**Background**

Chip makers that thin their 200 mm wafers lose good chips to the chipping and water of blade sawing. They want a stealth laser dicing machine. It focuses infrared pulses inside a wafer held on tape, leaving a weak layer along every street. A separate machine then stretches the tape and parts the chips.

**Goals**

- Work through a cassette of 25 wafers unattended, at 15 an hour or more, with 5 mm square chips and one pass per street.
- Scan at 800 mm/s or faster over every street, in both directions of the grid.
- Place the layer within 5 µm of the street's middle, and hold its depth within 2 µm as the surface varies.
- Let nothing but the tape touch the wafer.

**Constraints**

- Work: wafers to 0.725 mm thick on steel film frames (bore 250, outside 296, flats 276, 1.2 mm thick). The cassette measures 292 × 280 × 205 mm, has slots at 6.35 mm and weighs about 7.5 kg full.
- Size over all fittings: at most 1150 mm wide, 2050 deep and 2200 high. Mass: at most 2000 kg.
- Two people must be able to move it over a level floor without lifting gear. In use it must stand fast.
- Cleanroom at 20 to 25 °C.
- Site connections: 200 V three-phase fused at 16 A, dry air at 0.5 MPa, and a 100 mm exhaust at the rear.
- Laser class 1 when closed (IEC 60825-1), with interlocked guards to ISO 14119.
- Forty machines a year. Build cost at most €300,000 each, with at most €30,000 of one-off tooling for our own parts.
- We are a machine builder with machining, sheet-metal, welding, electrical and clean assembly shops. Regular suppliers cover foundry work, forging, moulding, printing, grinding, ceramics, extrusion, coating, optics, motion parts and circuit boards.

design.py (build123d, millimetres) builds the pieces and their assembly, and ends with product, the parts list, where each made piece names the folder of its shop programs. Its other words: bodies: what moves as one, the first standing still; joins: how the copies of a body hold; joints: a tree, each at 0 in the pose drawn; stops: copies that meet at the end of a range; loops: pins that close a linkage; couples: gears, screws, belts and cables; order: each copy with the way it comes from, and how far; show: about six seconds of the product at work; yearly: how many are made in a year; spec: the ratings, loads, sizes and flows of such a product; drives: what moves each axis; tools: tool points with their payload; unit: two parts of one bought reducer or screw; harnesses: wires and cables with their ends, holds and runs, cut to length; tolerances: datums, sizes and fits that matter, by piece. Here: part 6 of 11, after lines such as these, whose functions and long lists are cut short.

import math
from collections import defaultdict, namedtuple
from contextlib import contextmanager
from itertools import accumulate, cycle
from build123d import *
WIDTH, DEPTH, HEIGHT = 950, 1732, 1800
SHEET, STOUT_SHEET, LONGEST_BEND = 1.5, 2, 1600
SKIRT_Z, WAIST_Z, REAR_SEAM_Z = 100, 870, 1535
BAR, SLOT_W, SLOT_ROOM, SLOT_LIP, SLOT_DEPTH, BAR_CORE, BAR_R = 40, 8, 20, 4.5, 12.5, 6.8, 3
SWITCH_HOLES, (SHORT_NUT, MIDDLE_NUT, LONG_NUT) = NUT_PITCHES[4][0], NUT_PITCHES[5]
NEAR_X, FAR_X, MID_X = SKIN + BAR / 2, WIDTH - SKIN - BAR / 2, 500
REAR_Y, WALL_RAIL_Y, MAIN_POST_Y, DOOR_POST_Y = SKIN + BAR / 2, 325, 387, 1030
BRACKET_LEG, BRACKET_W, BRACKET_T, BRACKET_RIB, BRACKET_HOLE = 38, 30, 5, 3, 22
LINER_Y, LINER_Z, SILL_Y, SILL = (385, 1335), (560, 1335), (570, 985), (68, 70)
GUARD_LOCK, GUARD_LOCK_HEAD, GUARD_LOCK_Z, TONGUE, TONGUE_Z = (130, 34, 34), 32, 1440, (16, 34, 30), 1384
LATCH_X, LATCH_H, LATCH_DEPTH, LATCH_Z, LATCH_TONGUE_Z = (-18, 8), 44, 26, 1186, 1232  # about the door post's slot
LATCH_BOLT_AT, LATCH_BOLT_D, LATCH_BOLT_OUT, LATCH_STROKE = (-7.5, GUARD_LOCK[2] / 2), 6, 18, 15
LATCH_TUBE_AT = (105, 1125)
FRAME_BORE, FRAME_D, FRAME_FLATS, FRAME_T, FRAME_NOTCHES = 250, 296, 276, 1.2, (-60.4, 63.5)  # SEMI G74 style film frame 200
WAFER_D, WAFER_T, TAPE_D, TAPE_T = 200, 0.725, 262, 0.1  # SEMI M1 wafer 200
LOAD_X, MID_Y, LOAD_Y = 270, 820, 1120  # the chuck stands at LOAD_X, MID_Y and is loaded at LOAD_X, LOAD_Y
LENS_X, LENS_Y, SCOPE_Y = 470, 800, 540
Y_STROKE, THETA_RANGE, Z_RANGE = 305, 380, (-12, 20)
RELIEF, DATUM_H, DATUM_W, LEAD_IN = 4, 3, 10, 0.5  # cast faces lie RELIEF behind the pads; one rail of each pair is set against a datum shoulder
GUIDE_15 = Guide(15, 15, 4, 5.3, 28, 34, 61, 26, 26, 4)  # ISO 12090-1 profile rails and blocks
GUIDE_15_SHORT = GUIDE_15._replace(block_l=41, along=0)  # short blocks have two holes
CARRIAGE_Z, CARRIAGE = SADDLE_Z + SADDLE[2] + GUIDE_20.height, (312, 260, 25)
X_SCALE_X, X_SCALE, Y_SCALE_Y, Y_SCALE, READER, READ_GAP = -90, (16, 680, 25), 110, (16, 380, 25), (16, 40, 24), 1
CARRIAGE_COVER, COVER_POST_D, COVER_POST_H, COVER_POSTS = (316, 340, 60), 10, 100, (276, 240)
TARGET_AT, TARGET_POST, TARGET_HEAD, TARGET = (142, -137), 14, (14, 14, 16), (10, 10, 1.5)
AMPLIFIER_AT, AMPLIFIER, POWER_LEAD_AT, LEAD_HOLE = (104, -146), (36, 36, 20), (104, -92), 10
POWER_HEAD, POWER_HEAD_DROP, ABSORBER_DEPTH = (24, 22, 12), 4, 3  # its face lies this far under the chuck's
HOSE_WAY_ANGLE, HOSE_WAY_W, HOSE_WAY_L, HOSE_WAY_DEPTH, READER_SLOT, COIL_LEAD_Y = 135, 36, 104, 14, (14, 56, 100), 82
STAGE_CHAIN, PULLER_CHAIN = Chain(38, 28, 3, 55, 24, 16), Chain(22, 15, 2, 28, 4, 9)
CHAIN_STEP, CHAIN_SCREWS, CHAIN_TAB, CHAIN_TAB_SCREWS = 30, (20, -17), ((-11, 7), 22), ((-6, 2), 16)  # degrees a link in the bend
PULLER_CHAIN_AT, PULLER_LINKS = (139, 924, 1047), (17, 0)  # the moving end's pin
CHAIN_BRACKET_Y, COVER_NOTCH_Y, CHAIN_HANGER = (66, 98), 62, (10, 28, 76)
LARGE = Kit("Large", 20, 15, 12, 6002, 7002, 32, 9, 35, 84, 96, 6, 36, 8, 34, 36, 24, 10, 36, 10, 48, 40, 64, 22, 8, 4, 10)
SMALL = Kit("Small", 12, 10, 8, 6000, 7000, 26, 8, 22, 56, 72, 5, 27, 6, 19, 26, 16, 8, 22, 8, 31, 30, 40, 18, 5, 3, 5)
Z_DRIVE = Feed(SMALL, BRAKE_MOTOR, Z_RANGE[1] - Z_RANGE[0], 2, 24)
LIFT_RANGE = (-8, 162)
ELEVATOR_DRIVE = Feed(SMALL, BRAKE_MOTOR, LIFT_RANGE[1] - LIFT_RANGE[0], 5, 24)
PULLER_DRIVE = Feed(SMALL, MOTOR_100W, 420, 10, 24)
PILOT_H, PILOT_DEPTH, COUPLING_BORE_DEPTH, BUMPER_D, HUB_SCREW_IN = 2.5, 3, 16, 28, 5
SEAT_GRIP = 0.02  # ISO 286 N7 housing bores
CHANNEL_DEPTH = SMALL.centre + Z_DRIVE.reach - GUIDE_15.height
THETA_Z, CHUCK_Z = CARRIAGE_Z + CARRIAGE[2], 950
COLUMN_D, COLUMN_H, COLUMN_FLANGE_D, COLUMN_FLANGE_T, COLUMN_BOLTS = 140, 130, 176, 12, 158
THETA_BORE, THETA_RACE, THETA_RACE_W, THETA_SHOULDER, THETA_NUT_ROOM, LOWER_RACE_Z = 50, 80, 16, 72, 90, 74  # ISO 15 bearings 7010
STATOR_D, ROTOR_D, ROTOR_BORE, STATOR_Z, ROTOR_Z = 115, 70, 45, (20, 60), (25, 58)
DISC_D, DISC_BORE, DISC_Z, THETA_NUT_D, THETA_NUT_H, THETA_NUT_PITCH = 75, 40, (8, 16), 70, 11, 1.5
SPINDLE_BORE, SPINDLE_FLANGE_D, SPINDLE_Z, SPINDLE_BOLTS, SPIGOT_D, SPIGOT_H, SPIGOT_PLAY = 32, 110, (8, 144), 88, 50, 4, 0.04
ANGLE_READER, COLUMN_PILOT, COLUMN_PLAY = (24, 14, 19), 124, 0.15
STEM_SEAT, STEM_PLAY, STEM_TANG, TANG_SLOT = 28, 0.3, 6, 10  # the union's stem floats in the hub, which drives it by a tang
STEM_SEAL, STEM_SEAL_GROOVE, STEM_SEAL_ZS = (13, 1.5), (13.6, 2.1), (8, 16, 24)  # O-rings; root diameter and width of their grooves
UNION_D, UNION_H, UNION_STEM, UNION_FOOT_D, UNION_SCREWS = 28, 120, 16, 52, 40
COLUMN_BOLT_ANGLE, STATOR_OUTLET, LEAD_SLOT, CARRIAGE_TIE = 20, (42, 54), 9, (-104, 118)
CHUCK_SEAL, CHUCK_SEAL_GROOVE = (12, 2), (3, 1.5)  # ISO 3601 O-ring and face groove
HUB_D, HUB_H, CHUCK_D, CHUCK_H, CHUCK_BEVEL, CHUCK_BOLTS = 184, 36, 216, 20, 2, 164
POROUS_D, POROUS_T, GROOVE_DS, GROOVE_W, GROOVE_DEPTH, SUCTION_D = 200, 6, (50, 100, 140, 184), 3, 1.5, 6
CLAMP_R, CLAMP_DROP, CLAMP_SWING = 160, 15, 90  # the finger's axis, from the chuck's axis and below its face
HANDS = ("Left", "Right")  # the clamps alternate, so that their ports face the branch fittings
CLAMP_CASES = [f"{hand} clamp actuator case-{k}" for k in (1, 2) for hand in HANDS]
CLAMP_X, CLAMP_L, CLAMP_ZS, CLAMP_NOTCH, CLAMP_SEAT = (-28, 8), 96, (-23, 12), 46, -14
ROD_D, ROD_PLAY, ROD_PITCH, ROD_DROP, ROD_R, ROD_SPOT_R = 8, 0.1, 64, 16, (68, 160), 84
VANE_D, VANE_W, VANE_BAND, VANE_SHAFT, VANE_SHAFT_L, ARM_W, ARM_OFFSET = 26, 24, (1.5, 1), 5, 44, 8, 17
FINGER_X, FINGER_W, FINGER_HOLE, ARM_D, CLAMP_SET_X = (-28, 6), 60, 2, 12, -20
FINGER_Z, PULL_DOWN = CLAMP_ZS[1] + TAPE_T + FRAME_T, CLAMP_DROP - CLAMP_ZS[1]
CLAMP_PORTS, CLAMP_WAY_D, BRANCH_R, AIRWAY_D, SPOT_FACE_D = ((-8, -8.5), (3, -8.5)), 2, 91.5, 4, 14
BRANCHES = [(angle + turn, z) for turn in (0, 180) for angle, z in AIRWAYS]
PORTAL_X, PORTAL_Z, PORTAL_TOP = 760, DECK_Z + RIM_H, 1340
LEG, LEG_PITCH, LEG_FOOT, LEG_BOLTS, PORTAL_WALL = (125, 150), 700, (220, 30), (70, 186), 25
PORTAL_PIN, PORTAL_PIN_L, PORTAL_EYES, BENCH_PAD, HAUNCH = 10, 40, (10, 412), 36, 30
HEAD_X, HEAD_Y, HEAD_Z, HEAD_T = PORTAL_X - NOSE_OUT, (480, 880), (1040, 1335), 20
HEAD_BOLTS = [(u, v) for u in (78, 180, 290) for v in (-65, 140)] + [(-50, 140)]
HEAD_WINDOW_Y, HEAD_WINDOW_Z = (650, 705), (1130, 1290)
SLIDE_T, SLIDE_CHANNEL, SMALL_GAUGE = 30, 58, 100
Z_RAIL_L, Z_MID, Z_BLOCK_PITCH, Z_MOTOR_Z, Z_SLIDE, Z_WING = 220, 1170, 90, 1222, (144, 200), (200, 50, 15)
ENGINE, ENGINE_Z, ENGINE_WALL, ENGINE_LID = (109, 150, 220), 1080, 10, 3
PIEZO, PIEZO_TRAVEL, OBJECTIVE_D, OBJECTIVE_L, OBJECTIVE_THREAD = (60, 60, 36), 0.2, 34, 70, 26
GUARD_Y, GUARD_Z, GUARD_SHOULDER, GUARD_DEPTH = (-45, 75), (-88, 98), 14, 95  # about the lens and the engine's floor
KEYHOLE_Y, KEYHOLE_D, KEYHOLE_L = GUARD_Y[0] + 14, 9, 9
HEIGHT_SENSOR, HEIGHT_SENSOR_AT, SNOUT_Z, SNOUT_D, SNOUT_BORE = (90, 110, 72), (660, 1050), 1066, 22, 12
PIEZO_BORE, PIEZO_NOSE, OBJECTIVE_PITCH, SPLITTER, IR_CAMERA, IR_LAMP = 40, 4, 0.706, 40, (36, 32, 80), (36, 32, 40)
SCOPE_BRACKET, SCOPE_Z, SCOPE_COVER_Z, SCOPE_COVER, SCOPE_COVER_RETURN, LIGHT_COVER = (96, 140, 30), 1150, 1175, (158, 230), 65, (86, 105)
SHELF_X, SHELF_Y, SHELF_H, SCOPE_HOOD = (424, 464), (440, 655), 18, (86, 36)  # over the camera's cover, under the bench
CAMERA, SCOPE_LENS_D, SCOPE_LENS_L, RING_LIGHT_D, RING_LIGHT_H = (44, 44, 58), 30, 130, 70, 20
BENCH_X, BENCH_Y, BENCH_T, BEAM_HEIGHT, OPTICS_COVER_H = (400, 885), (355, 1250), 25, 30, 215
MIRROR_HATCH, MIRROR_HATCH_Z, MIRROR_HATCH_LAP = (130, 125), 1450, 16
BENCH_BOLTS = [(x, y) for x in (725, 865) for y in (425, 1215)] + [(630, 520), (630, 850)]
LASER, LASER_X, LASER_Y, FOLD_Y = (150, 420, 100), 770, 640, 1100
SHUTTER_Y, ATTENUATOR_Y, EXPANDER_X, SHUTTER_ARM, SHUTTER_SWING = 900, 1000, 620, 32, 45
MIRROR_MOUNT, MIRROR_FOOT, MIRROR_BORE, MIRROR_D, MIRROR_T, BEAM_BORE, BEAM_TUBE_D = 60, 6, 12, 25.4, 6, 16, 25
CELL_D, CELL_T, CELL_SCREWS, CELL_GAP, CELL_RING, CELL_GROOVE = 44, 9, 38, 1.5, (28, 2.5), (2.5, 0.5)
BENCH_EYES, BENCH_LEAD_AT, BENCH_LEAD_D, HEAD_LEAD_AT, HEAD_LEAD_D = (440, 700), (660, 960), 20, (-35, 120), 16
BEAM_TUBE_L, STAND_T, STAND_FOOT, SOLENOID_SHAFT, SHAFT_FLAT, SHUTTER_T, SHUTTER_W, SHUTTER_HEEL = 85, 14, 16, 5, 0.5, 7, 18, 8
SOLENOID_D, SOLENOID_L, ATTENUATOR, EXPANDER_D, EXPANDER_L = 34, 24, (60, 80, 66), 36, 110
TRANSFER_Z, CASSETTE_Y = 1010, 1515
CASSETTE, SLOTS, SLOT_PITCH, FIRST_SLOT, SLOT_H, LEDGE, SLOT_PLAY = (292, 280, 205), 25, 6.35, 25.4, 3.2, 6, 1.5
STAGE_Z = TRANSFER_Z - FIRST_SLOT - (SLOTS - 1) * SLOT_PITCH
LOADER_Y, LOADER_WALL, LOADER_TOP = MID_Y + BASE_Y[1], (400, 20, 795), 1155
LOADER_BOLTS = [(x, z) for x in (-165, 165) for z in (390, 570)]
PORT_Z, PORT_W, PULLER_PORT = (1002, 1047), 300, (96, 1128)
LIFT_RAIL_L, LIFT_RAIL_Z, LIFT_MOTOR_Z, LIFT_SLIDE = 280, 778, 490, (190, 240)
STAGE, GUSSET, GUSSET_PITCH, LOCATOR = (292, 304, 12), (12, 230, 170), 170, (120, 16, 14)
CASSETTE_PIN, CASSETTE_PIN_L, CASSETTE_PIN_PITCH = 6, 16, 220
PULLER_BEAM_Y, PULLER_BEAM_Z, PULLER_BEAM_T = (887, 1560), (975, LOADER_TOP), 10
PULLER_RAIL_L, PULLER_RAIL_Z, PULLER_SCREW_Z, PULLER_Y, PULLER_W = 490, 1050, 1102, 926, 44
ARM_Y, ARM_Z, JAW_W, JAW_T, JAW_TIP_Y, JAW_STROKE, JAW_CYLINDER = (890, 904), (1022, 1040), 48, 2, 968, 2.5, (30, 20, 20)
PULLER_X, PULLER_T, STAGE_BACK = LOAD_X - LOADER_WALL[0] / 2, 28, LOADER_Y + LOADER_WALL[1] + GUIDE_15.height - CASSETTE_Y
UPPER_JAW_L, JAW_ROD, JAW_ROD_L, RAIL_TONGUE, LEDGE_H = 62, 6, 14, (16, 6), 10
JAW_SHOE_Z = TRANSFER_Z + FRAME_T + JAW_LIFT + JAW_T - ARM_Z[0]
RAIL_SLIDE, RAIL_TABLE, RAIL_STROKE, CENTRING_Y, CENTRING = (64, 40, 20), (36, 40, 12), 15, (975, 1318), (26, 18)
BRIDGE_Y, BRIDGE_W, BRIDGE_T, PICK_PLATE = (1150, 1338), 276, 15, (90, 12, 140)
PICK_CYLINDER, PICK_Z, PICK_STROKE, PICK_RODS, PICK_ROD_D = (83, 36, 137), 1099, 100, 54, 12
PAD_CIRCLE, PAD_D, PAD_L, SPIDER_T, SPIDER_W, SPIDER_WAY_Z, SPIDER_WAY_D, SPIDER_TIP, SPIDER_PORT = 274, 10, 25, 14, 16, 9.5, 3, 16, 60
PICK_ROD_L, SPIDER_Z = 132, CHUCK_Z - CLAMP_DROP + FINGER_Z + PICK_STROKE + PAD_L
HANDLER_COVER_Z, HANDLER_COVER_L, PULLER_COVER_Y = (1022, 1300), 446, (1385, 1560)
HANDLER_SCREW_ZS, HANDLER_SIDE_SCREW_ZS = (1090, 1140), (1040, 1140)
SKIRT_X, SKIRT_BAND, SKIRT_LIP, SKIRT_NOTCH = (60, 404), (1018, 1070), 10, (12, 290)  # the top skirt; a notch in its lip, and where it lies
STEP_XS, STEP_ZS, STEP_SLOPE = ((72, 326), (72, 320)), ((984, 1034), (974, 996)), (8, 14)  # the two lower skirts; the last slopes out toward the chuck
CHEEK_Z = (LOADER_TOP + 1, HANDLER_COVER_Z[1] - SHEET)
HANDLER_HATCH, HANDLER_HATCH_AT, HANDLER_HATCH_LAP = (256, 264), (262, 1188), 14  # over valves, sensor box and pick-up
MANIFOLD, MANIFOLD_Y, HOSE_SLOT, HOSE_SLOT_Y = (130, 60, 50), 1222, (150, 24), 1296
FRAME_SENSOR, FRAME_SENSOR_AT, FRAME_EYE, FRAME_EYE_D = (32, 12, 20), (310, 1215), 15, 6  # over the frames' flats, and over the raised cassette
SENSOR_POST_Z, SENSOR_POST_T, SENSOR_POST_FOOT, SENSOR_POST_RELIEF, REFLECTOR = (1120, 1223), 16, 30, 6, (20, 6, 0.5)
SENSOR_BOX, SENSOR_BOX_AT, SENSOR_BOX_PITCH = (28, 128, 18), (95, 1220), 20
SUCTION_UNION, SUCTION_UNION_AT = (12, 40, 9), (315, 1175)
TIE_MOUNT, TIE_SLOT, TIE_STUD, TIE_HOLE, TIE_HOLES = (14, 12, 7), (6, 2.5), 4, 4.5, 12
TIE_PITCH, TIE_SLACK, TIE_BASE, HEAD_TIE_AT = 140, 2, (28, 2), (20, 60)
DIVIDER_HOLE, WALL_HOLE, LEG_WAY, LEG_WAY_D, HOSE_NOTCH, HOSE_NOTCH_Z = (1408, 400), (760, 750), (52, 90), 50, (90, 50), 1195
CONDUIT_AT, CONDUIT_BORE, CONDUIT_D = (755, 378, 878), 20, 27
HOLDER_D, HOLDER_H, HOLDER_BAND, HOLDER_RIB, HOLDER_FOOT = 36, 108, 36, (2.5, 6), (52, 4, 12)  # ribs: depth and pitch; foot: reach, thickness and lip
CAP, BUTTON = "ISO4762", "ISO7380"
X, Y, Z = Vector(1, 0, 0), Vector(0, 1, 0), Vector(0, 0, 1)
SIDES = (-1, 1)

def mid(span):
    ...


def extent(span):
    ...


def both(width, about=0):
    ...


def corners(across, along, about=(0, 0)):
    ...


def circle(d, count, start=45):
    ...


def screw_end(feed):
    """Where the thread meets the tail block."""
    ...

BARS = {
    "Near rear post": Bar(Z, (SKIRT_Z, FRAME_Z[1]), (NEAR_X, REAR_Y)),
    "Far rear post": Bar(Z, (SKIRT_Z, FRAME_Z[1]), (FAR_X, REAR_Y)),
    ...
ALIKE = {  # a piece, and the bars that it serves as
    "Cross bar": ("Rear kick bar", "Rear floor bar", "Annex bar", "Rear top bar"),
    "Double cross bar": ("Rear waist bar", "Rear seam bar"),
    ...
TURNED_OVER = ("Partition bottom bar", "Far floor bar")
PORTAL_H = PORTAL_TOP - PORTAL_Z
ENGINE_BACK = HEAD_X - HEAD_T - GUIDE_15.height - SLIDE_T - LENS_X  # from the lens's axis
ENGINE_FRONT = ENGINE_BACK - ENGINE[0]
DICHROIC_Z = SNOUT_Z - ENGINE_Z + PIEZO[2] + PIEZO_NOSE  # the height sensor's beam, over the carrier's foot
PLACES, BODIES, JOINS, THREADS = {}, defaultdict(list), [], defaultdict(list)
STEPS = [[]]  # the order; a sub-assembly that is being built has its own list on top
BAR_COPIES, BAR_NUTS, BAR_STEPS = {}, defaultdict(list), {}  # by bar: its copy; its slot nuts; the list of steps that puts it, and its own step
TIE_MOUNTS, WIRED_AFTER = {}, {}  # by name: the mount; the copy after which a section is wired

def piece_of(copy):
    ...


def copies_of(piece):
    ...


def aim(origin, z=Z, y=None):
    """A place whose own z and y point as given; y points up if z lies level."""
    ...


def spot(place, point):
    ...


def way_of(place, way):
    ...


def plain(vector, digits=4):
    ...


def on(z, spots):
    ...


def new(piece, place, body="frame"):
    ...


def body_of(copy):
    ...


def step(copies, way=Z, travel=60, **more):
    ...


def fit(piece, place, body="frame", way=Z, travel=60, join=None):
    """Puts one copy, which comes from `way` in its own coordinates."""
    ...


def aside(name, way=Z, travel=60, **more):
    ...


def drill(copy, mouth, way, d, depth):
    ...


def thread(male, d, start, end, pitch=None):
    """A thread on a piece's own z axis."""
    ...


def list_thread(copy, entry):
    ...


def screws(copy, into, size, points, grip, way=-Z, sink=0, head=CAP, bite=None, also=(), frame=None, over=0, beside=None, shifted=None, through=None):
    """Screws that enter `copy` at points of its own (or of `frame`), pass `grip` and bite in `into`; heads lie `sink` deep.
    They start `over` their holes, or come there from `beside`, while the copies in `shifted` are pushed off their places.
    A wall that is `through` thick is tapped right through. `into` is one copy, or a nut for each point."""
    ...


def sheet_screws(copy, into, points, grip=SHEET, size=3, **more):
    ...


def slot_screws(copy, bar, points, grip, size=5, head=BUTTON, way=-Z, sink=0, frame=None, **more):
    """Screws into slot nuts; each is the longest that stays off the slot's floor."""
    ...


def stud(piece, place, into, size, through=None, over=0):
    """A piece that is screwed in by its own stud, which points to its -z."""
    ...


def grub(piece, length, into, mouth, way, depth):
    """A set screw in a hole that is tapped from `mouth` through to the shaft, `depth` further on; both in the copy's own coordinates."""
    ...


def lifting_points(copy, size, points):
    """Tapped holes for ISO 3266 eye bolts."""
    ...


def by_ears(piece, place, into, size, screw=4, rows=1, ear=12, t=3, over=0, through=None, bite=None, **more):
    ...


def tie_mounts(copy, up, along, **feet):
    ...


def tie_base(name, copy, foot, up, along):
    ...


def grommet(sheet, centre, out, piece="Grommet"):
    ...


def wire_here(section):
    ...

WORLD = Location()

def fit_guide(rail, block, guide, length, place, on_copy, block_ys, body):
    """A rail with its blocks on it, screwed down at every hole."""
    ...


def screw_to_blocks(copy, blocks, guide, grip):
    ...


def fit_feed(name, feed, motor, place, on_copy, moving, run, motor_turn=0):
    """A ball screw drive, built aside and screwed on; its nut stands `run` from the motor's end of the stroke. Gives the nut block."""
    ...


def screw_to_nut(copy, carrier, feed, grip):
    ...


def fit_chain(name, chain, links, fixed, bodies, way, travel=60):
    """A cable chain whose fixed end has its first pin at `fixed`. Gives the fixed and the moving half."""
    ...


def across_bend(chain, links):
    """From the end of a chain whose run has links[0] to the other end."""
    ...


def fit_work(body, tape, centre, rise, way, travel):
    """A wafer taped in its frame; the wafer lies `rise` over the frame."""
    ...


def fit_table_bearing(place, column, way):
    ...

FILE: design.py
def build_table():
    carriage, top = "Carriage-1", Pos(LOAD_X, MID_Y, THETA_Z)
    head = fit("Table encoder head", top * Rot(0, 0, 90) * Pos(0, (DISC_D + ANGLE_READER[1]) / 2 + READ_GAP, -PILOT_DEPTH), "carriage")
    screws(head, carriage, 3, [(x, 0, ANGLE_READER[2]) for x in both(ANGLE_READER[0] - 10)], ANGLE_READER[2], sink=5)
    outlet = top * Rot(0, 0, HOSE_WAY_ANGLE)
    union, stem = new("Rotary union body", outlet, "carriage"), new("Rotary union stem", top, "table")
    step([union, stem])
    screws(union, carriage, 4, [(0, y, 0) for y in both(UNION_SCREWS)], HOSE_WAY_DEPTH, sink=4)
    tie_mounts(carriage, Z, way_of(outlet, -X), carriage=spot(top, CARRIAGE_TIE))
    wire_here("stage")
    with aside("rotary table", Z, 170):
        column = fit("Table column", top, "carriage")
        spindle = new("Table spindle", top, "table")
        fit_table_bearing(top * Pos(0, 0, COLUMN_H - THETA_RACE_W), column, Z)
        step([spindle], Z, COLUMN_H)
        fit("Table spacer", top * Pos(0, 0, LOWER_RACE_Z + THETA_RACE_W), "table", -Z, COLUMN_H)
        fit_table_bearing(top * Pos(0, 0, LOWER_RACE_Z), column, -Z)
        list_thread(spindle, thread(True, THETA_BORE, ROTOR_Z[1], LOWER_RACE_Z, THETA_NUT_PITCH))
        fit("Table lock nut", top * Pos(0, 0, LOWER_RACE_Z - THETA_NUT_H), "table", -Z, 100)
        stator, rotor = new("Table motor stator", outlet * Pos(0, 0, STATOR_Z[0]), "carriage"), new("Table motor rotor", top * Pos(0, 0, ROTOR_Z[0]), "table")
        step([stator, rotor], -Z, 100)
        JOINS.extend([[stator, column, "glue"], [rotor, spindle, "glue"]])  # retaining compound
        fit("Table encoder ring", top * Pos(0, 0, DISC_Z[0]), "table", -Z, join=(spindle, "glue"))
    screws(column, carriage, 6, on(COLUMN_FLANGE_T, circle(COLUMN_BOLTS, 4, COLUMN_BOLT_ANGLE)), COLUMN_FLANGE_T)
    for z in STEM_SEAL_ZS:
        fit("Stem seal", top * Pos(0, 0, SPINDLE_Z[1] + z), "table", travel=STEM_SEAT + STEM_TANG - z)
    hub = fit("Table hub", top * Pos(0, 0, SPINDLE_Z[1]), "table")
    screws(hub, spindle, 6, on(HUB_H, circle(SPINDLE_BOLTS, 4)), HUB_H, sink=10)
    fit("Chuck seal", PLACES[hub] * Pos(0, 0, HUB_H - CHUCK_SEAL_GROOVE[1] / 2), "table")
    chuck = fit("Chuck body", PLACES[hub] * Pos(0, 0, HUB_H), "table")
    fit("Porous disc", PLACES[chuck] * Pos(0, 0, CHUCK_H - POROUS_T), "table", join=(chuck, "glue"))
    for point in on(0, circle(CHUCK_BOLTS, 4, 0)):
        screws(hub, chuck, 5, [point], HUB_H, Z, sink=7, bite=6)
    for angle, z in BRANCHES:
        stud("Branch fitting", PLACES[hub] * Rot(0, 0, angle) * aim((BRANCH_R, 0, z), X), hub, 5)
    arms = {}
    for k in range(4):
        place, finger = Pos(LOAD_X, MID_Y, CHUCK_Z - CLAMP_DROP) * Rot(0, 0, 90 * k) * Pos(CLAMP_R, 0), f"clamp {k + 1}"
        for y in both(ROD_PITCH):
            fit("Clamp rod", place * aim((ROD_R[0] - CLAMP_R, y, -ROD_DROP), X), "table", join=(hub, "press"))
        with aside(finger, way_of(place, X)):
            holder = fit(f"{HANDS[k % 2]} clamp body", place, "table")
            with aside(f"{finger} actuator", way_of(place, X)):
                case, shaft = new(piece_of(CLAMP_CASES[k]), place, "table"), new("Clamp actuator shaft", place * aim((0, -VANE_SHAFT_L / 2, 0), Y), finger)
                step([case, shaft])
                arms[holder] = fit("Clamp arm", place * Pos(0, ARM_OFFSET), finger, Y)
                grub("Small set screw", SMALL.grub, arms[holder], (-ARM_D / 2, 0, 0), X, (ARM_D - VANE_SHAFT) / 2)
            screws(holder, case, 3, [(CLAMP_X[0], 0, z) for z in both(16, -5)], CLAMP_SEAT - CLAMP_X[0], X, sink=8, bite=4)
        grub("Large set screw", LARGE.grub, holder, (CLAMP_SET_X, -CLAMP_L / 2, -ROD_DROP), Y, (CLAMP_L - ROD_PITCH - ROD_D) / 2)  # it locks on one rod; the other guides
    wire_here("clamps")
    for piece, turn in (("Carriage cover", 0), ("Rear carriage cover", 180)):
        half = top * Rot(0, 0, turn)
        posts = [stud("Cover post", half * Pos(x, COVER_POSTS[1] / 2), carriage, 5) for x in both(COVER_POSTS[0])]
        cover = new(piece, half * Pos(0, 0, COVER_POST_H + SHEET), "carriage")
        step([cover], path=[plain(Z * (SPINDLE_Z[1] - COVER_POST_H - 4)), plain(way_of(half, Y) * 200)])  # under the hub and over the chain's bracket
        for post in posts:
            screws(cover, post, 5, [(0, 0, COVER_POST_H + SHEET)], SHEET, head=BUTTON, frame=PLACES[post])
    by_ears("Power amplifier", top * Pos(*AMPLIFIER_AT, COVER_POST_H + SHEET), cover, AMPLIFIER, 3)
    post = fit("Target post", PLACES[carriage] * Pos(*TARGET_AT), "carriage", travel=150)
    screws(post, carriage, 4, [(0, -TARGET_POST / 2, z) for z in both(CARRIAGE[2] - 12, CARRIAGE[2] / 2)], TARGET_POST, Y, sink=4)
    fit("Glass target", Pos(LOAD_X + TARGET_AT[0], MID_Y + TARGET_AT[1], CHUCK_Z - TARGET[2]), "carriage", join=(post, "glue"))
    meter = fit("Power head", Pos(LOAD_X + TARGET_AT[0], MID_Y + TARGET_AT[1] - (TARGET_POST + POWER_HEAD[1]) / 2, CHUCK_Z - POWER_HEAD_DROP), "carriage", -Y)
    screws(meter, post, 3, [(x, -POWER_HEAD[1] / 2, 4.5 - POWER_HEAD[2]) for x in both(TARGET_POST / 2)], POWER_HEAD[1], Y, sink=8, bite=6)
    fit_work("chucked frame", "Stretched tape", (LOAD_X, MID_Y, CHUCK_Z - PULL_DOWN + TAPE_T), PULL_DOWN, Z, 60)
    for holder, arm in arms.items():  # the plates are set on a frame
        sheet_screws(fit("Clamp plate", PLACES[holder] * Pos(0, 0, FINGER_Z), body_of(arm)), arm, [(0, ARM_OFFSET, SHEET)])

def build_head():
    portal = fit("Portal", Pos(PORTAL_X, MID_Y, PORTAL_Z))
    screws(portal, "Base-1", 12, [p for y in both(LEG_PITCH) for p in on(LEG_FOOT[1], corners(*LEG_BOLTS, (LEG[0] / 2, y)))], LEG_FOOT[1])
    for y in both(LEG_PITCH + LEG_BOLTS[1]):
        place = PLACES[portal] * Pos(LEG[0] / 2, y)
        drill(portal, place.position, Z, PORTAL_PIN, LEG_FOOT[1])
        drill("Base-1", place.position, -Z, PORTAL_PIN - SEAT_GRIP, PORTAL_PIN_L / 2 + 2)
        fit("Portal pin", place * Pos(0, 0, -PORTAL_PIN_L / 2), join=("Base-1", "press"))
    lifting_points(portal, 16, [(PORTAL_EYES[0], y, PORTAL_H - RELIEF) for y in both(PORTAL_EYES[1])])
    face = aim((HEAD_X - HEAD_T, LENS_Y, Z_MID), -X)
    with aside("head plate", -X):
        plate = fit("Head plate", face)
        bracket = fit("Camera bracket", Pos(LENS_X, SCOPE_Y, SCOPE_Z), way=-X)
        screws(plate, bracket, 6, [(u, SCOPE_Z - Z_MID, -HEAD_T) for u in both(SCOPE_BRACKET[0] - 24, LENS_Y - SCOPE_Y)], HEAD_T, Z, sink=7)
    screws(plate, portal, 8, on(0, HEAD_BOLTS), HEAD_T, sink=9)
    blocks = []
    for u in both(SMALL_GAUGE):
        blocks += fit_guide("Z rail", "Z block", GUIDE_15_SHORT, Z_RAIL_L, face * Pos(u, 0), plate, both(Z_BLOCK_PITCH), "head")
    carrier = fit_feed("Z", Z_DRIVE, "Brake motor", face * aim((0, Z_MOTOR_Z - Z_MID, SMALL.centre), -Y, Z), plate, "head", Z_RANGE[1], 90)
    slide = fit("Z slide", face * Pos(0, 0, GUIDE_15.height), "head")
    screw_to_blocks(slide, blocks, GUIDE_15_SHORT, SLIDE_T)
    screw_to_nut(slide, carrier, Z_DRIVE, SLIDE_T - CHANNEL_DEPTH)

    floor = Pos(LENS_X, LENS_Y, ENGINE_Z)
    housing = fit("Head housing", floor, "head", -X)
    screws(housing, slide, 5, [(ENGINE_BACK - ENGINE_WALL, y, Z_MID - ENGINE_Z + z) for y in both(SMALL_GAUGE) for z in (0, 85)], ENGINE_WALL, X)
    fit("Lead bush", floor * aim((HEAD_LEAD_AT[0], -ENGINE[1] / 2, HEAD_LEAD_AT[1]), -Y), "head", travel=15, join=(housing, "press"))
    inside = floor * Pos(0, 0, ENGINE_WALL)
    by_ears("Beam splitter", inside, housing, (SPLITTER,) * 2, 3, over=2 * SPLITTER, through=ENGINE_WALL, way=-X, travel=100)
    for piece, size, side in (("Infrared camera", IR_CAMERA, 1), ("Infrared lamp", IR_LAMP, -1)):
        by_ears(piece, inside * Pos(0, side * ((SPLITTER + size[1]) / 2 + 1)), housing, size, 3, over=2 * SPLITTER, through=ENGINE_WALL, way=-X, travel=100)
    case, holder = new("Piezo case", floor, "head"), new("Piezo carrier", floor * Pos(0, 0, -PIEZO[2] - PIEZO_NOSE), "lens")
    step([case, holder], -Z)
    screws(case, housing, 4, on(-PIEZO[2], corners(PIEZO[0] - 13, PIEZO[1] - 13)), PIEZO[2], Z, sink=6, bite=5)
    fit("Focus dichroic", PLACES[holder] * Pos(0, 0, DICHROIC_Z), "lens", -Z, PIEZO[2], (holder, "glue"))
    fit("Objective", PLACES[holder], "lens", -Z, 20)
    sensor = fit("Height sensor", aim((LENS_X + ENGINE_BACK, *HEIGHT_SENSOR_AT), -X), "head", travel=120)
    screws(sensor, slide, 4, [(u, HEIGHT_SENSOR[2] / 2 + 18, 4) for u in both(HEIGHT_SENSOR[1] - 44)], 4, bite=8)
    lid = fit("Head lid", floor * aim((ENGINE_FRONT, 0, ENGINE[2] / 2), -X), "head")
    edge, low, high, lid_x = (ENGINE[1] - ENGINE_WALL) / 2, ENGINE_WALL / 2, ENGINE[2] - ENGINE_WALL / 2, ENGINE_FRONT - ENGINE_LID
    sheet_screws(lid, housing, [(lid_x, y, z) for y, z in ((edge, high), (-edge, high), (-edge, low))], ENGINE_LID, 4, way=X, frame=floor)
    guard = fit("Lens guard", floor * Pos(lid_x, 0), "head", -X, 120)
    sheet_screws(guard, housing, [(-SHEET, y, z) for y, z in ((edge, GUARD_Z[1] - 12), (edge, low), (KEYHOLE_Y, low))], SHEET + ENGINE_LID, 4, way=X, also=[lid])
    TIE_MOUNTS["head"] = stud("Tie mount", floor * aim((HEAD_TIE_AT[0], -ENGINE[1] / 2, HEAD_TIE_AT[1]), -Y), housing, TIE_STUD, ENGINE_WALL)
    tie_mounts(plate, -X, -Y, **{name: (HEAD_X - HEAD_T, HEAD_Y[0] + y, HEAD_Z[1] - 17) for name, y in (("head_plate", 110), ("conduit_top", 12))})
    tie_mounts(portal, X, Y, leg=(PORTAL_X + PORTAL_WALL, MID_Y + LEG_PITCH / 2, PORTAL_Z + LEG_WAY[1]))
    keeper = fit("Conduit holder", Pos(CONDUIT_AT), way=-X)
    screws(keeper, portal, 4, [(PORTAL_X - CONDUIT_AT[0] - HOLDER_FOOT[1], HOLDER_FOOT[0] - 12, z) for z in both(HOLDER_H - 32)], HOLDER_FOOT[1], X, head=BUTTON)

    camera = by_ears("Alignment camera", PLACES[bracket] * Pos(0, 0, SCOPE_BRACKET[2] / 2) * Rot(0, 0, 90), bracket, CAMERA, travel=SCOPE_LENS_L + 5)
    fit("Ring light", PLACES[camera] * Pos(0, 0, -SCOPE_LENS_L - RING_LIGHT_H / 4), way=-Z, travel=30, join=(camera, "clamp"))
    cover = fit("Camera cover", aim((HEAD_X - HEAD_T, SCOPE_Y, SCOPE_COVER_Z), -X), travel=180)
    for side, ws in zip(SIDES, ((128,), (35, 128))):
        sheet_screws(cover, bracket, [(side * (SCOPE_BRACKET[0] / 2 + SHEET), SCOPE_Z - SCOPE_COVER_Z, w) for w in ws], size=4, way=-X * side)
    fit("Light cover", PLACES[cover] * Pos(4, 45 - SCOPE_COVER[1] / 2, SCOPE_COVER[0]), join=(cover, "weld"))


def fit_mirror(mount, place):
    """A mirror, bonded in its cell, on the slanted back of a mount."""
    place = PLACES[mount] * place
    with aside(f"mirror {len(copies_of('Mirror')) + 1}", way_of(place, Z), 20):
        cell = fit("Mirror cell", place)
        fit("Mirror", place, way=-Z, join=(cell, "glue"))
        fit("Mirror ring", place * Pos(0, 0, (CELL_GROOVE[1] - CELL_GAP) / 2), way=-Z)
    screws(cell, mount, 3, on(CELL_T, circle(CELL_SCREWS, 3, 90)), CELL_T + CELL_GAP)


def build_bench():
    top_z = PORTAL_TOP + BENCH_T
    with aside("bench"):
        bench, lane_x = fit("Optics bench", Pos(mid(BENCH_X), mid(BENCH_Y), top_z)), HEAD_X - HEAD_T - SMALL.centre
        tie_mounts(bench, -Z, Y, bench_middle=(lane_x, BENCH_LEAD_AT[1] + 80, PORTAL_TOP), bench_end=(lane_x, BENCH_Y[1] - 10, PORTAL_TOP))
        tie_base("head loop", bench, (LENS_X + HEAD_LEAD_AT[0], mid(HEAD_WINDOW_Y), PORTAL_TOP), -Z, Y)
    screws(bench, "Portal-1", 8, on(top_z, BENCH_BOLTS), BENCH_T, sink=12, frame=WORLD)
    lifting_points(bench, 8, on(0, corners(*BENCH_EYES)))
    fit("Beam tube", Pos(LENS_X, LENS_Y, top_z - BEAM_TUBE_L), travel=100, join=(bench, "press"))
    by_ears("Laser head", Pos(LASER_X, LASER_Y, top_z), bench, LASER, 6, 2, 16, 8, bite=12)
    by_ears("Attenuator", Pos(LASER_X, ATTENUATOR_Y, top_z), bench, ATTENUATOR)
    for piece, place, width in (("Shutter stand", Pos(LASER_X + SHUTTER_ARM, SHUTTER_Y, top_z), SOLENOID_D + 2),
                                ("Expander stand", aim((EXPANDER_X, FOLD_Y, top_z), Z, X), EXPANDER_D + 12)):
        screws(fit(piece, place), bench, 4, [(u, 0, 8) for u in both(width + STAND_FOOT)], 8)
    fit("Beam expander", aim((EXPANDER_X - EXPANDER_L / 2, FOLD_Y, top_z + BEAM_HEIGHT), X), travel=80, join=("Expander stand-1", "glue"))
    pivot = aim((LASER_X + SHUTTER_ARM, SHUTTER_Y + STAND_T / 2, top_z + BEAM_HEIGHT), -Y)
    case, shaft = new("Shutter solenoid case", pivot), new("Shutter solenoid shaft", pivot * Pos(0, 0, 4 - SOLENOID_L), "shutter")
    step([case, shaft], Y, 27)
    screws("Shutter stand-1", case, 3, [(0, v, STAND_T) for v in both(SOLENOID_D - 12)], STAND_T, sink=3, frame=pivot)
    blade = fit("Shutter blade", pivot * Pos(0, 0, STAND_T + 2), "shutter", travel=12)
    grub("Small set screw", SMALL.grub, blade, (SHUTTER_W / 2, 0, SHUTTER_T / 2), -X, (SHUTTER_W - SOLENOID_SHAFT) / 2 + SHAFT_FLAT)
    for x, turn in ((LASER_X, 0), (LENS_X, 90)):
        mount = fit("Mirror mount", Pos(x, FOLD_Y, top_z) * Rot(0, 0, turn))
        screws(mount, bench, 4, on(MIRROR_FOOT, [(23, 3), (3, 23)]), MIRROR_FOOT)
        fit_mirror(mount, aim((0, 0, BEAM_HEIGHT), (X + Y).normalized()))
    mount = fit("Drop mirror mount", Pos(LENS_X, LENS_Y, top_z))
    screws(mount, bench, 4, [(u, (MIRROR_MOUNT + STAND_FOOT) / 2, MIRROR_FOOT) for u in both(MIRROR_MOUNT / 2)], MIRROR_FOOT)
    fit_mirror(mount, aim((0, 0, BEAM_HEIGHT), (Z - Y).normalized(), X))
    with aside("camera shelf", -X, 100):
        shelf = fit("Camera shelf", Pos(SHELF_X[0], mid(SHELF_Y), PORTAL_TOP))
        fit("Camera hood", Pos(SHELF_X[0] + 2 * SHEET, SCOPE_Y, PORTAL_TOP - SHEET), way=-Z, join=(shelf, "weld"))
    sheet_screws(shelf, bench, [(extent(SHELF_X) / 2, y, -SHEET) for y in both(extent(SHELF_Y) - 36)], size=4, way=Z, over=SHELF_H, beside=-X * 100)
    wire_here("bench")


def build_optics_cover():
    """It goes on once the beam is aligned, and comes off again, through the far side of the frame: over the laser head and past the main post."""
    way_out = (Z * (LASER[2] + 8), Y * (MAIN_POST_Y + BAR + 3 - BENCH_Y[0]), Z * BENCH_T, X * (WIDTH - BENCH_X[0]))
    bench = "Optics bench-1"
    with aside("optics cover", path=[plain(move) for move in way_out]):
        cover = fit("Optics cover", PLACES[bench])
        for side, piece in zip(SIDES, ("Optics cover back", "Optics cover end")):
            fit(piece, PLACES[bench] * aim((0, side * (extent(BENCH_Y) / 2 - SHEET), (OPTICS_COVER_H - SHEET) / 2), Y * side), join=(cover, "weld"))
    for side in SIDES:
        sheet_screws(cover, bench, [(side * (extent(BENCH_X) / 2 + SHEET), y, -BENCH_T / 2) for y in both(720)], size=4, way=-X * side)
    hatch = fit("Mirror hatch", aim((BENCH_X[0] - SHEET, LENS_Y, MIRROR_HATCH_Z), -X))
    sheet_screws(hatch, cover, on(SHEET, corners(*[side - MIRROR_HATCH_LAP for side in MIRROR_HATCH])))


def fit_frame_sensor():
    wall, wall_y = "Loader wall-1", LOADER_Y + LOADER_WALL[1]
    post = fit("Sensor post", aim((FRAME_SENSOR_AT[0], wall_y, SENSOR_POST_Z[0]), Y))
    screws(post, wall, 4, [(u, SENSOR_POST_FOOT / 2, SENSOR_POST_T) for u in both(FRAME_SENSOR[0] - 14)], SENSOR_POST_T, sink=6)
    sensor = fit("Frame sensor", aim((FRAME_SENSOR_AT[0], wall_y + SENSOR_POST_T, FRAME_SENSOR_AT[1]), Y))  # stops the elevator while a frame stands out of any slot
    screws(sensor, post, 3, [(u, 0, FRAME_SENSOR[2]) for u in both(FRAME_SENSOR[0] - 10)], FRAME_SENSOR[2], sink=5)


def build_elevator():
    wall_y = LOADER_Y + LOADER_WALL[1]
    wall = fit("Loader wall", Pos(LOAD_X, wall_y, TRANSFER_Z), way=Y)
    screws(wall, "Base-1", 10, [(x, 0, z - TRANSFER_Z) for x, z in LOADER_BOLTS], LOADER_WALL[1], -Y)
    slide_z, blocks = STAGE_Z - STAGE[2] - LIFT_SLIDE[1] / 2, []
    for x in both(SMALL_GAUGE, LOAD_X):
        blocks += fit_guide("Elevator rail", "Elevator block", GUIDE_15, LIFT_RAIL_L, aim((x, wall_y, LIFT_RAIL_Z), Y), wall, [slide_z - LIFT_RAIL_Z], "elevator")
    carrier = fit_feed("Elevator", ELEVATOR_DRIVE, "Brake motor", aim((LOAD_X, wall_y + SMALL.centre, LIFT_MOTOR_Z)), wall, "elevator", -LIFT_RANGE[0], -90)
    with aside("elevator slide", Y):
        slide = fit("Elevator slide", aim((LOAD_X, wall_y + GUIDE_15.height, slide_z), Y), "elevator")
        gussets = [fit("Stage gusset", Pos(x, wall_y + GUIDE_15.height + SLIDE_T, STAGE_Z - STAGE[2]), "elevator", Y) for x in both(GUSSET_PITCH, LOAD_X)]
        for gusset in gussets:
            screws(slide, gusset, 5, [(0, -SLIDE_T, z) for z in (-20, 20 - GUSSET[2])], SLIDE_T, Y, sink=5.5, bite=10, frame=PLACES[gusset])
    screw_to_blocks(slide, blocks, GUIDE_15, SLIDE_T)
    screw_to_nut(slide, carrier, ELEVATOR_DRIVE, SLIDE_T - CHANNEL_DEPTH)
    stage = fit("Cassette stage", Pos(LOAD_X, CASSETTE_Y, STAGE_Z), "elevator")
    for gusset in gussets:
        screws(stage, gusset, 5, [(0, y, STAGE[2]) for y in (30, GUSSET[1] - 20)], STAGE[2], sink=5.5, frame=PLACES[gusset])
    for x in both(CASSETTE_PIN_PITCH):
        fit("Cassette pin", PLACES[stage] * Pos(x, 0, 5 - CASSETTE_PIN_L), "elevator", join=(stage, "press"))
    eye = Vector(FRAME_SENSOR_AT[0], wall_y + SENSOR_POST_T + FRAME_EYE)
    fit("Reflector", Pos(eye.X, eye.Y, STAGE_Z), "elevator", join=(stage, "glue"))  # the beam runs down the cassette's mouth to it
    guide = fit("Cassette guide", PLACES[stage] * Pos(0, (CASSETTE[1] + LOCATOR[1]) / 2 + 0.5), "elevator")
    screws(guide, stage, 4, [(u, 1.5, LOCATOR[2]) for u in both(LOCATOR[0] - 20)], LOCATOR[2], sink=5)
    with aside("cassette"):
        fit("Cassette", PLACES[stage], "elevator", join=(stage, "rests"))
        fit_work("next frame", "Dicing tape", (LOAD_X, CASSETTE_Y, TRANSFER_Z), 0, -Y, 2 * CASSETTE[1])


def build_handler():
    wall = "Loader wall-1"
    for side, name in zip(SIDES, ("near rail", "far rail")):
        rail_x, top_z = LOAD_X + side * (FRAME_FLATS / 2 - LEDGE), TRANSFER_Z - LEDGE_H
        outward = aim((rail_x, LOADER_Y - RAIL_SLIDE[1] / 2, top_z - RAIL_TABLE[2]), Z, Y * side) * Pos(CENTRING[0] / 2, 0)
        case, table = new("Rail cylinder case", Pos(spot(outward, X * RAIL_STROKE / 2))), new("Rail cylinder table", outward, name)
        step([case, table], -Y)
        screws(case, wall, 4, [(x, -RAIL_SLIDE[1] / 2, 7 - RAIL_SLIDE[2]) for x in both(RAIL_SLIDE[0] - 16)], RAIL_SLIDE[1], Y, sink=11)
        rail = fit("Centring rail", aim((rail_x, mid(CENTRING_Y), top_z), Z, Y * side), name)
        screws(rail, table, 4, [(4, y, RAIL_TABLE[2] + CENTRING[1]) for y in both(RAIL_TABLE[1] - 16)], CENTRING[1], sink=8, frame=outward)

    with aside("puller", -X, 80):
        beam = fit("Puller beam", aim((PULLER_X - PULLER_BEAM_T, mid(PULLER_BEAM_Y), mid(PULLER_BEAM_Z)), X))
        rail_y = PULLER_Y + PULLER_DRIVE.stroke / 2
        blocks = fit_guide("Puller rail", "Puller block", GUIDE_15, PULLER_RAIL_L, aim((PULLER_X, rail_y, PULLER_RAIL_Z), X, Y), beam, [PULLER_Y - rail_y], "puller")
        motor_y = PULLER_Y - SMALL.block / 2 - SMALL.gap + screw_end(PULLER_DRIVE)
        carrier = fit_feed("Puller", PULLER_DRIVE, "Puller motor", aim((PULLER_X + SMALL.centre, motor_y, PULLER_SCREW_Z), -Y, X), beam, "puller", PULLER_DRIVE.stroke, -90)
        slide = fit("Puller slide", aim((PULLER_X + GUIDE_15.height, PULLER_Y, PULLER_RAIL_Z), X), "puller")
        screw_to_blocks(slide, blocks, GUIDE_15, PULLER_T)
        screw_to_nut(slide, carrier, PULLER_DRIVE, PULLER_T - CHANNEL_DEPTH)
    bolts = [(PULLER_X - PULLER_BEAM_T, LOADER_Y + LOADER_WALL[1] / 2, z) for z in (mid((PULLER_BEAM_Z[0], PORT_Z[0])), mid((PULLER_PORT[1], LOADER_TOP)))]
    screws(beam, wall, 6, bolts, PULLER_BEAM_T, X, sink=6.5, frame=WORLD)
    arm = fit("Puller arm", Pos(LOAD_X, ARM_Y[1], ARM_Z[0]), "puller", -Y, 10)
    screws(arm, slide, 4, [(-PULLER_W / 2 - extent(ARM_Y), 0, w) for w in both(12, PULLER_T / 2)], extent(ARM_Y), X, sink=5, frame=PLACES[slide])
    jaw = fit("Lower jaw", Pos(LOAD_X, ARM_Y[1], TRANSFER_Z - TAPE_T), "puller", -Z, 20)
    screws(jaw, arm, 4, [(x, -extent(ARM_Y) / 2, -JAW_T) for x in both(JAW_W - 12)], JAW_T, Z, head=BUTTON)
    cylinder = PLACES[arm] * Pos(0, JAW_CYLINDER[1] / 2)
    with aside("upper jaw", Y, 80):
        case, ram = new("Jaw cylinder case", cylinder, "puller"), new("Jaw cylinder rod", cylinder, "jaw")
        step([case, ram])
        jaw = fit("Upper jaw", Pos(LOAD_X, JAW_TIP_Y - UPPER_JAW_L / 2, ARM_Z[0] + JAW_SHOE_Z - JAW_T), "jaw", -Z)
        screws(ram, jaw, 3, [(x, JAW_CYLINDER[1] - 5, JAW_SHOE_Z + 3) for x in both(JAW_CYLINDER[0] - 10)], 3, head=BUTTON, bite=JAW_T)
    screws(case, arm, 3, [(x, JAW_CYLINDER[1] / 2, JAW_CYLINDER[2] / 2 - 2) for x in both(JAW_CYLINDER[0] - 10)], JAW_CYLINDER[1], -Y, sink=5)

    moving = aim(PULLER_CHAIN_AT, Z, -Y)
    chain = fit_chain("Puller", PULLER_CHAIN, PULLER_LINKS, moving * across_bend(PULLER_CHAIN, PULLER_LINKS[::-1]), ("frame", "puller"), Z, 150)
    tab = spot(PLACES[chain[0]], (PULLER_CHAIN.w / 2 + PULLER_CHAIN.wall, 0, 0))
    hanger = fit("Chain hanger", aim((tab.X, tab.Y, LOADER_TOP - CHAIN_HANGER[2] / 2), X, Y))
    for half, holder in zip(chain, (hanger, slide)):
        sheet_screws(half, holder, [(PULLER_CHAIN.w / 2, y, CHAIN_TAB_SCREWS[1]) for y in CHAIN_TAB_SCREWS[0]], PULLER_CHAIN.wall, way=X)
    bridge = fit("Loader bridge", Pos(PULLER_X - PULLER_BEAM_T + BRIDGE_W / 2, mid(BRIDGE_Y), LOADER_TOP))
    top_z = LOADER_TOP + BRIDGE_T
    screws(bridge, wall, 6, [(x, LOADER_Y + 9, top_z) for x in both(180, LOAD_X - 50)], BRIDGE_T, sink=6.5, frame=WORLD)
    screws(bridge, beam, 4, [(PULLER_X - PULLER_BEAM_T / 2, y, top_z) for y in both(110, mid(BRIDGE_Y) - 20)], BRIDGE_T, sink=5, frame=WORLD)
    screws(bridge, hanger, 4, [(tab.X + CHAIN_HANGER[0] / 2, y, top_z) for y in both(CHAIN_HANGER[1] - 12, tab.Y)], BRIDGE_T, sink=5, frame=WORLD)
    by_ears("Valve manifold", PLACES[bridge] * Pos(0, MANIFOLD_Y - mid(BRIDGE_Y), BRIDGE_T), bridge, MANIFOLD)
    box = fit("Sensor box", Pos(*SENSOR_BOX_AT, top_z))
    screws(box, bridge, 4, [(0, v, SENSOR_BOX[2]) for v in both(SENSOR_BOX[1] - 16)], SENSOR_BOX[2], sink=8)
    plate = fit("Pickup plate", aim((LOAD_X, BRIDGE_Y[0], PICK_Z + PICK_PLATE[2] / 2), -Y))
    screws(plate, bridge, 5, [(x, BRIDGE_Y[0] - PICK_PLATE[1], LOADER_TOP + BRIDGE_T / 2) for x in both(PICK_PLATE[0] - 24, LOAD_X)], PICK_PLATE[1], Y, sink=5.5, frame=WORLD)
    with aside("pickup", -Y, 20):
        case, rods = new("Pickup cylinder case", Pos(LOAD_X, LOAD_Y, PICK_Z)), new("Pickup cylinder rods", Pos(LOAD_X, LOAD_Y, PICK_Z), "pickup")
        step([case, rods])
        spider = fit("Pickup spider", Pos(LOAD_X, LOAD_Y, SPIDER_Z) * Rot(0, 0, -45), "pickup", -Z)
        screws(spider, rods, 5, [(x, LOAD_Y, SPIDER_Z) for x in both(PICK_RODS / 2, LOAD_X)], SPIDER_T, Z, sink=4, bite=6, frame=WORLD)
        for x, y in circle(PAD_CIRCLE, 4, 0):
            stud("Suction cup", PLACES[spider] * aim((x, y, 0), -Z), spider, 5)
        for way in (X, Y):
            stud("Port plug", PLACES[spider] * aim(way * (PAD_CIRCLE / 2 + SPIDER_TIP) + Z * SPIDER_WAY_Z, way), spider, 5)
        stud("Air fitting", PLACES[spider] * aim((SPIDER_W / 2, SPIDER_PORT, SPIDER_WAY_Z), X), spider, 5)
    screws(case, plate, 5, [(x, -PICK_CYLINDER[1] / 2, z) for x, z in corners(PICK_RODS / 2, 96, (0, PICK_CYLINDER[2] / 2))], PICK_CYLINDER[1], Y, sink=9)
    edge_x, front_y = LOAD_X + LOADER_WALL[0] / 2 - 10, LOADER_Y + LOADER_WALL[1]
    stud("Suction union", aim((*SUCTION_UNION_AT, top_z), Z, (X - Y).normalized()), bridge, TIE_STUD)
    tie_mounts(wall, -Y, -Z, rails_high=(edge_x, LOADER_Y, TRANSFER_Z + 80), rails_low=(edge_x, LOADER_Y, TRANSFER_Z - 70))
    tie_mounts(wall, -Y, -X, rails_across=(LOAD_X - 70, LOADER_Y, TRANSFER_Z - 100))
    tie_mounts(wall, Y, -Z, wall_high=(PULLER_X + 15, front_y, 880), wall_low=(PULLER_X + 15, front_y, 460))
    tie_mounts(wall, Y, X, wall_exit=(LOAD_X + 148, front_y, DIVIDER_HOLE[1] + 8))
    wire_here("handler")

    corner = Pos(LOAD_X + LOADER_WALL[0] / 2, PULLER_BEAM_Y[0], HANDLER_COVER_Z[0])
    with aside("handler cover", -Y, HANDLER_COVER_L):
        cover = fit("Handler cover", corner)
        side = fit("Handler cover side", corner * aim((0, HANDLER_COVER_L / 2, (extent(HANDLER_COVER_Z) - SHEET) / 2), X), join=(cover, "weld"))
        fit("Handler cover cheek", aim((PULLER_X - PULLER_BEAM_T + SHEET, PULLER_BEAM_Y[0] + HANDLER_COVER_L / 2, mid(CHEEK_Z)), -X), join=(cover, "weld"))
        grommet(cover, (*LATCH_TUBE_AT, HANDLER_COVER_Z[1]), Z)
        face_y = PULLER_BEAM_Y[0]
        fit("Handler skirt", aim((mid(SKIRT_X), face_y - SHEET, SKIRT_BAND[1]), -Y), join=(cover, "weld"))
        skirt = fit("Middle skirt", aim((mid(STEP_XS[0]), face_y + SHEET, mid(STEP_ZS[0])), -Y), way=-Z, join=(cover, "weld"))
        fit("Lower skirt", aim((mid(STEP_XS[1]), face_y + 2 * SHEET, STEP_ZS[1][1]), -Y), way=-Y, join=(skirt, "weld"))
    sheet_screws(cover, beam, [(-LOADER_WALL[0] - PULLER_BEAM_T / 2, -SHEET, z - HANDLER_COVER_Z[0]) for z in HANDLER_SCREW_ZS], size=4, way=Y)
    sheet_screws(side, wall, [(SHEET, HANDLER_COVER_L - 6.5, z - HANDLER_COVER_Z[0]) for z in HANDLER_SIDE_SCREW_ZS], size=4, way=-X, frame=corner)
    hatch = fit("Handler hatch", Pos(*HANDLER_HATCH_AT, HANDLER_COVER_Z[1]))
    sheet_screws(hatch, cover, [(0, v, SHEET) for v in both(HANDLER_HATCH[1] - HANDLER_HATCH_LAP)])
    hood = fit("Puller cover", Pos(PULLER_X, mid(PULLER_COVER_Y), LOADER_TOP), travel=200)
    sheet_screws(hood, beam, [(-PULLER_BEAM_T / 2, y, SHEET) for y in both(extent(PULLER_COVER_Y) - 40)], size=4)


def bar_point(name, along):
    bar = BARS[name]
    u, v = bar.at
    return Vector(along, u, v) if bar.axis == X else Vector(u, along, v) if bar.axis == Y else Vector(u, v, along)


def fit_bar(name, way):
    bar = BARS[name]
    across = bar.wide if bar.wide is not None else Y if bar.axis == X else X
    piece = next((piece for piece, names in ALIKE.items() if name in names), name)
    BAR_COPIES[name] = new(piece, Plane(origin=bar_point(name, bar.span[0]), x_dir=-across if name in TURNED_OVER else across, z_dir=bar.axis).location)
    step([BAR_COPIES[name]], way, 100)
    BAR_STEPS[name] = (STEPS[-1], STEPS[-1][-1])


def load_bars():
    """Each bar takes its slot nuts on the bench, and is built in with them."""
    for name, nuts in BAR_NUTS.items():
        (steps, entry), bar, group = BAR_STEPS[name], BARS[name], f"{name.lower()} with nuts"
        steps.insert(steps.index(entry), {"group": group, "steps": [{"put": entry["put"]}, {"put": nuts, "from": plain(bar.axis), "travel": extent(bar.span) + BAR}]})
        entry["put"] = [f"@{group}"]


def core_screws(name, end, through, only=None):
    """Draws a bar's end against another bar by screws into its cores. Two double bars that meet in one post take `only` one core each."""
    bar, other = BARS[name], BARS[through]
    inward, grip = bar.axis * (-1 if end else 1), BAR * (2 if other.wide == bar.axis else 1)
    cores = [Vector()] if bar.wide is None else [bar.wide * u for k, u in enumerate(both(BAR)) if only in (None, k)]
    points = [bar_point(name, bar.span[end]) + core - inward * grip for core in cores]
    screws(BAR_COPIES[through], BAR_COPIES[name], 8, points, grip, inward, sink=grip - BAR + SLOT_DEPTH, bite=17, frame=WORLD)


def corner_bracket(name, end, post, up):
    """A bracket in the corner between a level bar and a post, above it (up = 1) or below."""
    bar = BARS[name]
    corner = bar_point(name, bar.span[end]) + Z * up * BAR * (0.5 if bar.wide is None else 1)
    copy = fit("Corner bracket", Plane(origin=corner, x_dir=bar.axis * (-1 if end else 1), z_dir=Z * up).location, way=(X + Z).normalized(), travel=10)
    slot_screws(copy, name, [(BRACKET_HOLE, 0, BRACKET_T)], BRACKET_T, 5, CAP, over=BRACKET_LEG)
    slot_screws(copy, post, [(BRACKET_T, 0, BRACKET_HOLE)], BRACKET_T, 5, CAP, way=-X, over=BRACKET_LEG)

def fit_doorway():
    sill = fit("Sill cover", Pos(NEAR_X, mid(SILL_Y), WAIST_Z + BAR), way=X)
    slot_screws(sill, "Near waist bar", [(0, y, SHEET) for y in both(LONG_NUT)], SHEET)
    lock = fit("Guard lock", aim((NEAR_X, DOOR_POST_Y - BAR, GUARD_LOCK_Z), -Y))
    slot_screws(lock, "Door post", [(0, v, GUARD_LOCK[2]) for v in both(SHORT_NUT, GUARD_LOCK_HEAD + SHORT_NUT - GUARD_LOCK[0] / 2)], GUARD_LOCK[2], head=CAP, sink=17)
    place = aim((NEAR_X, DOOR_POST_Y - BAR, LATCH_Z), -Y)
    latch = new("Latch cylinder case", place)
    step([latch, new("Latch cylinder rod", Pos(spot(place, (LATCH_BOLT_AT[0], 4 - LATCH_H / 2, LATCH_BOLT_AT[1]))), "door latch")], -Y)
    slot_screws(latch, "Door post", [(0, v, LATCH_DEPTH) for v in both(SWITCH_HOLES)], LATCH_DEPTH, 4, CAP, sink=9.5)
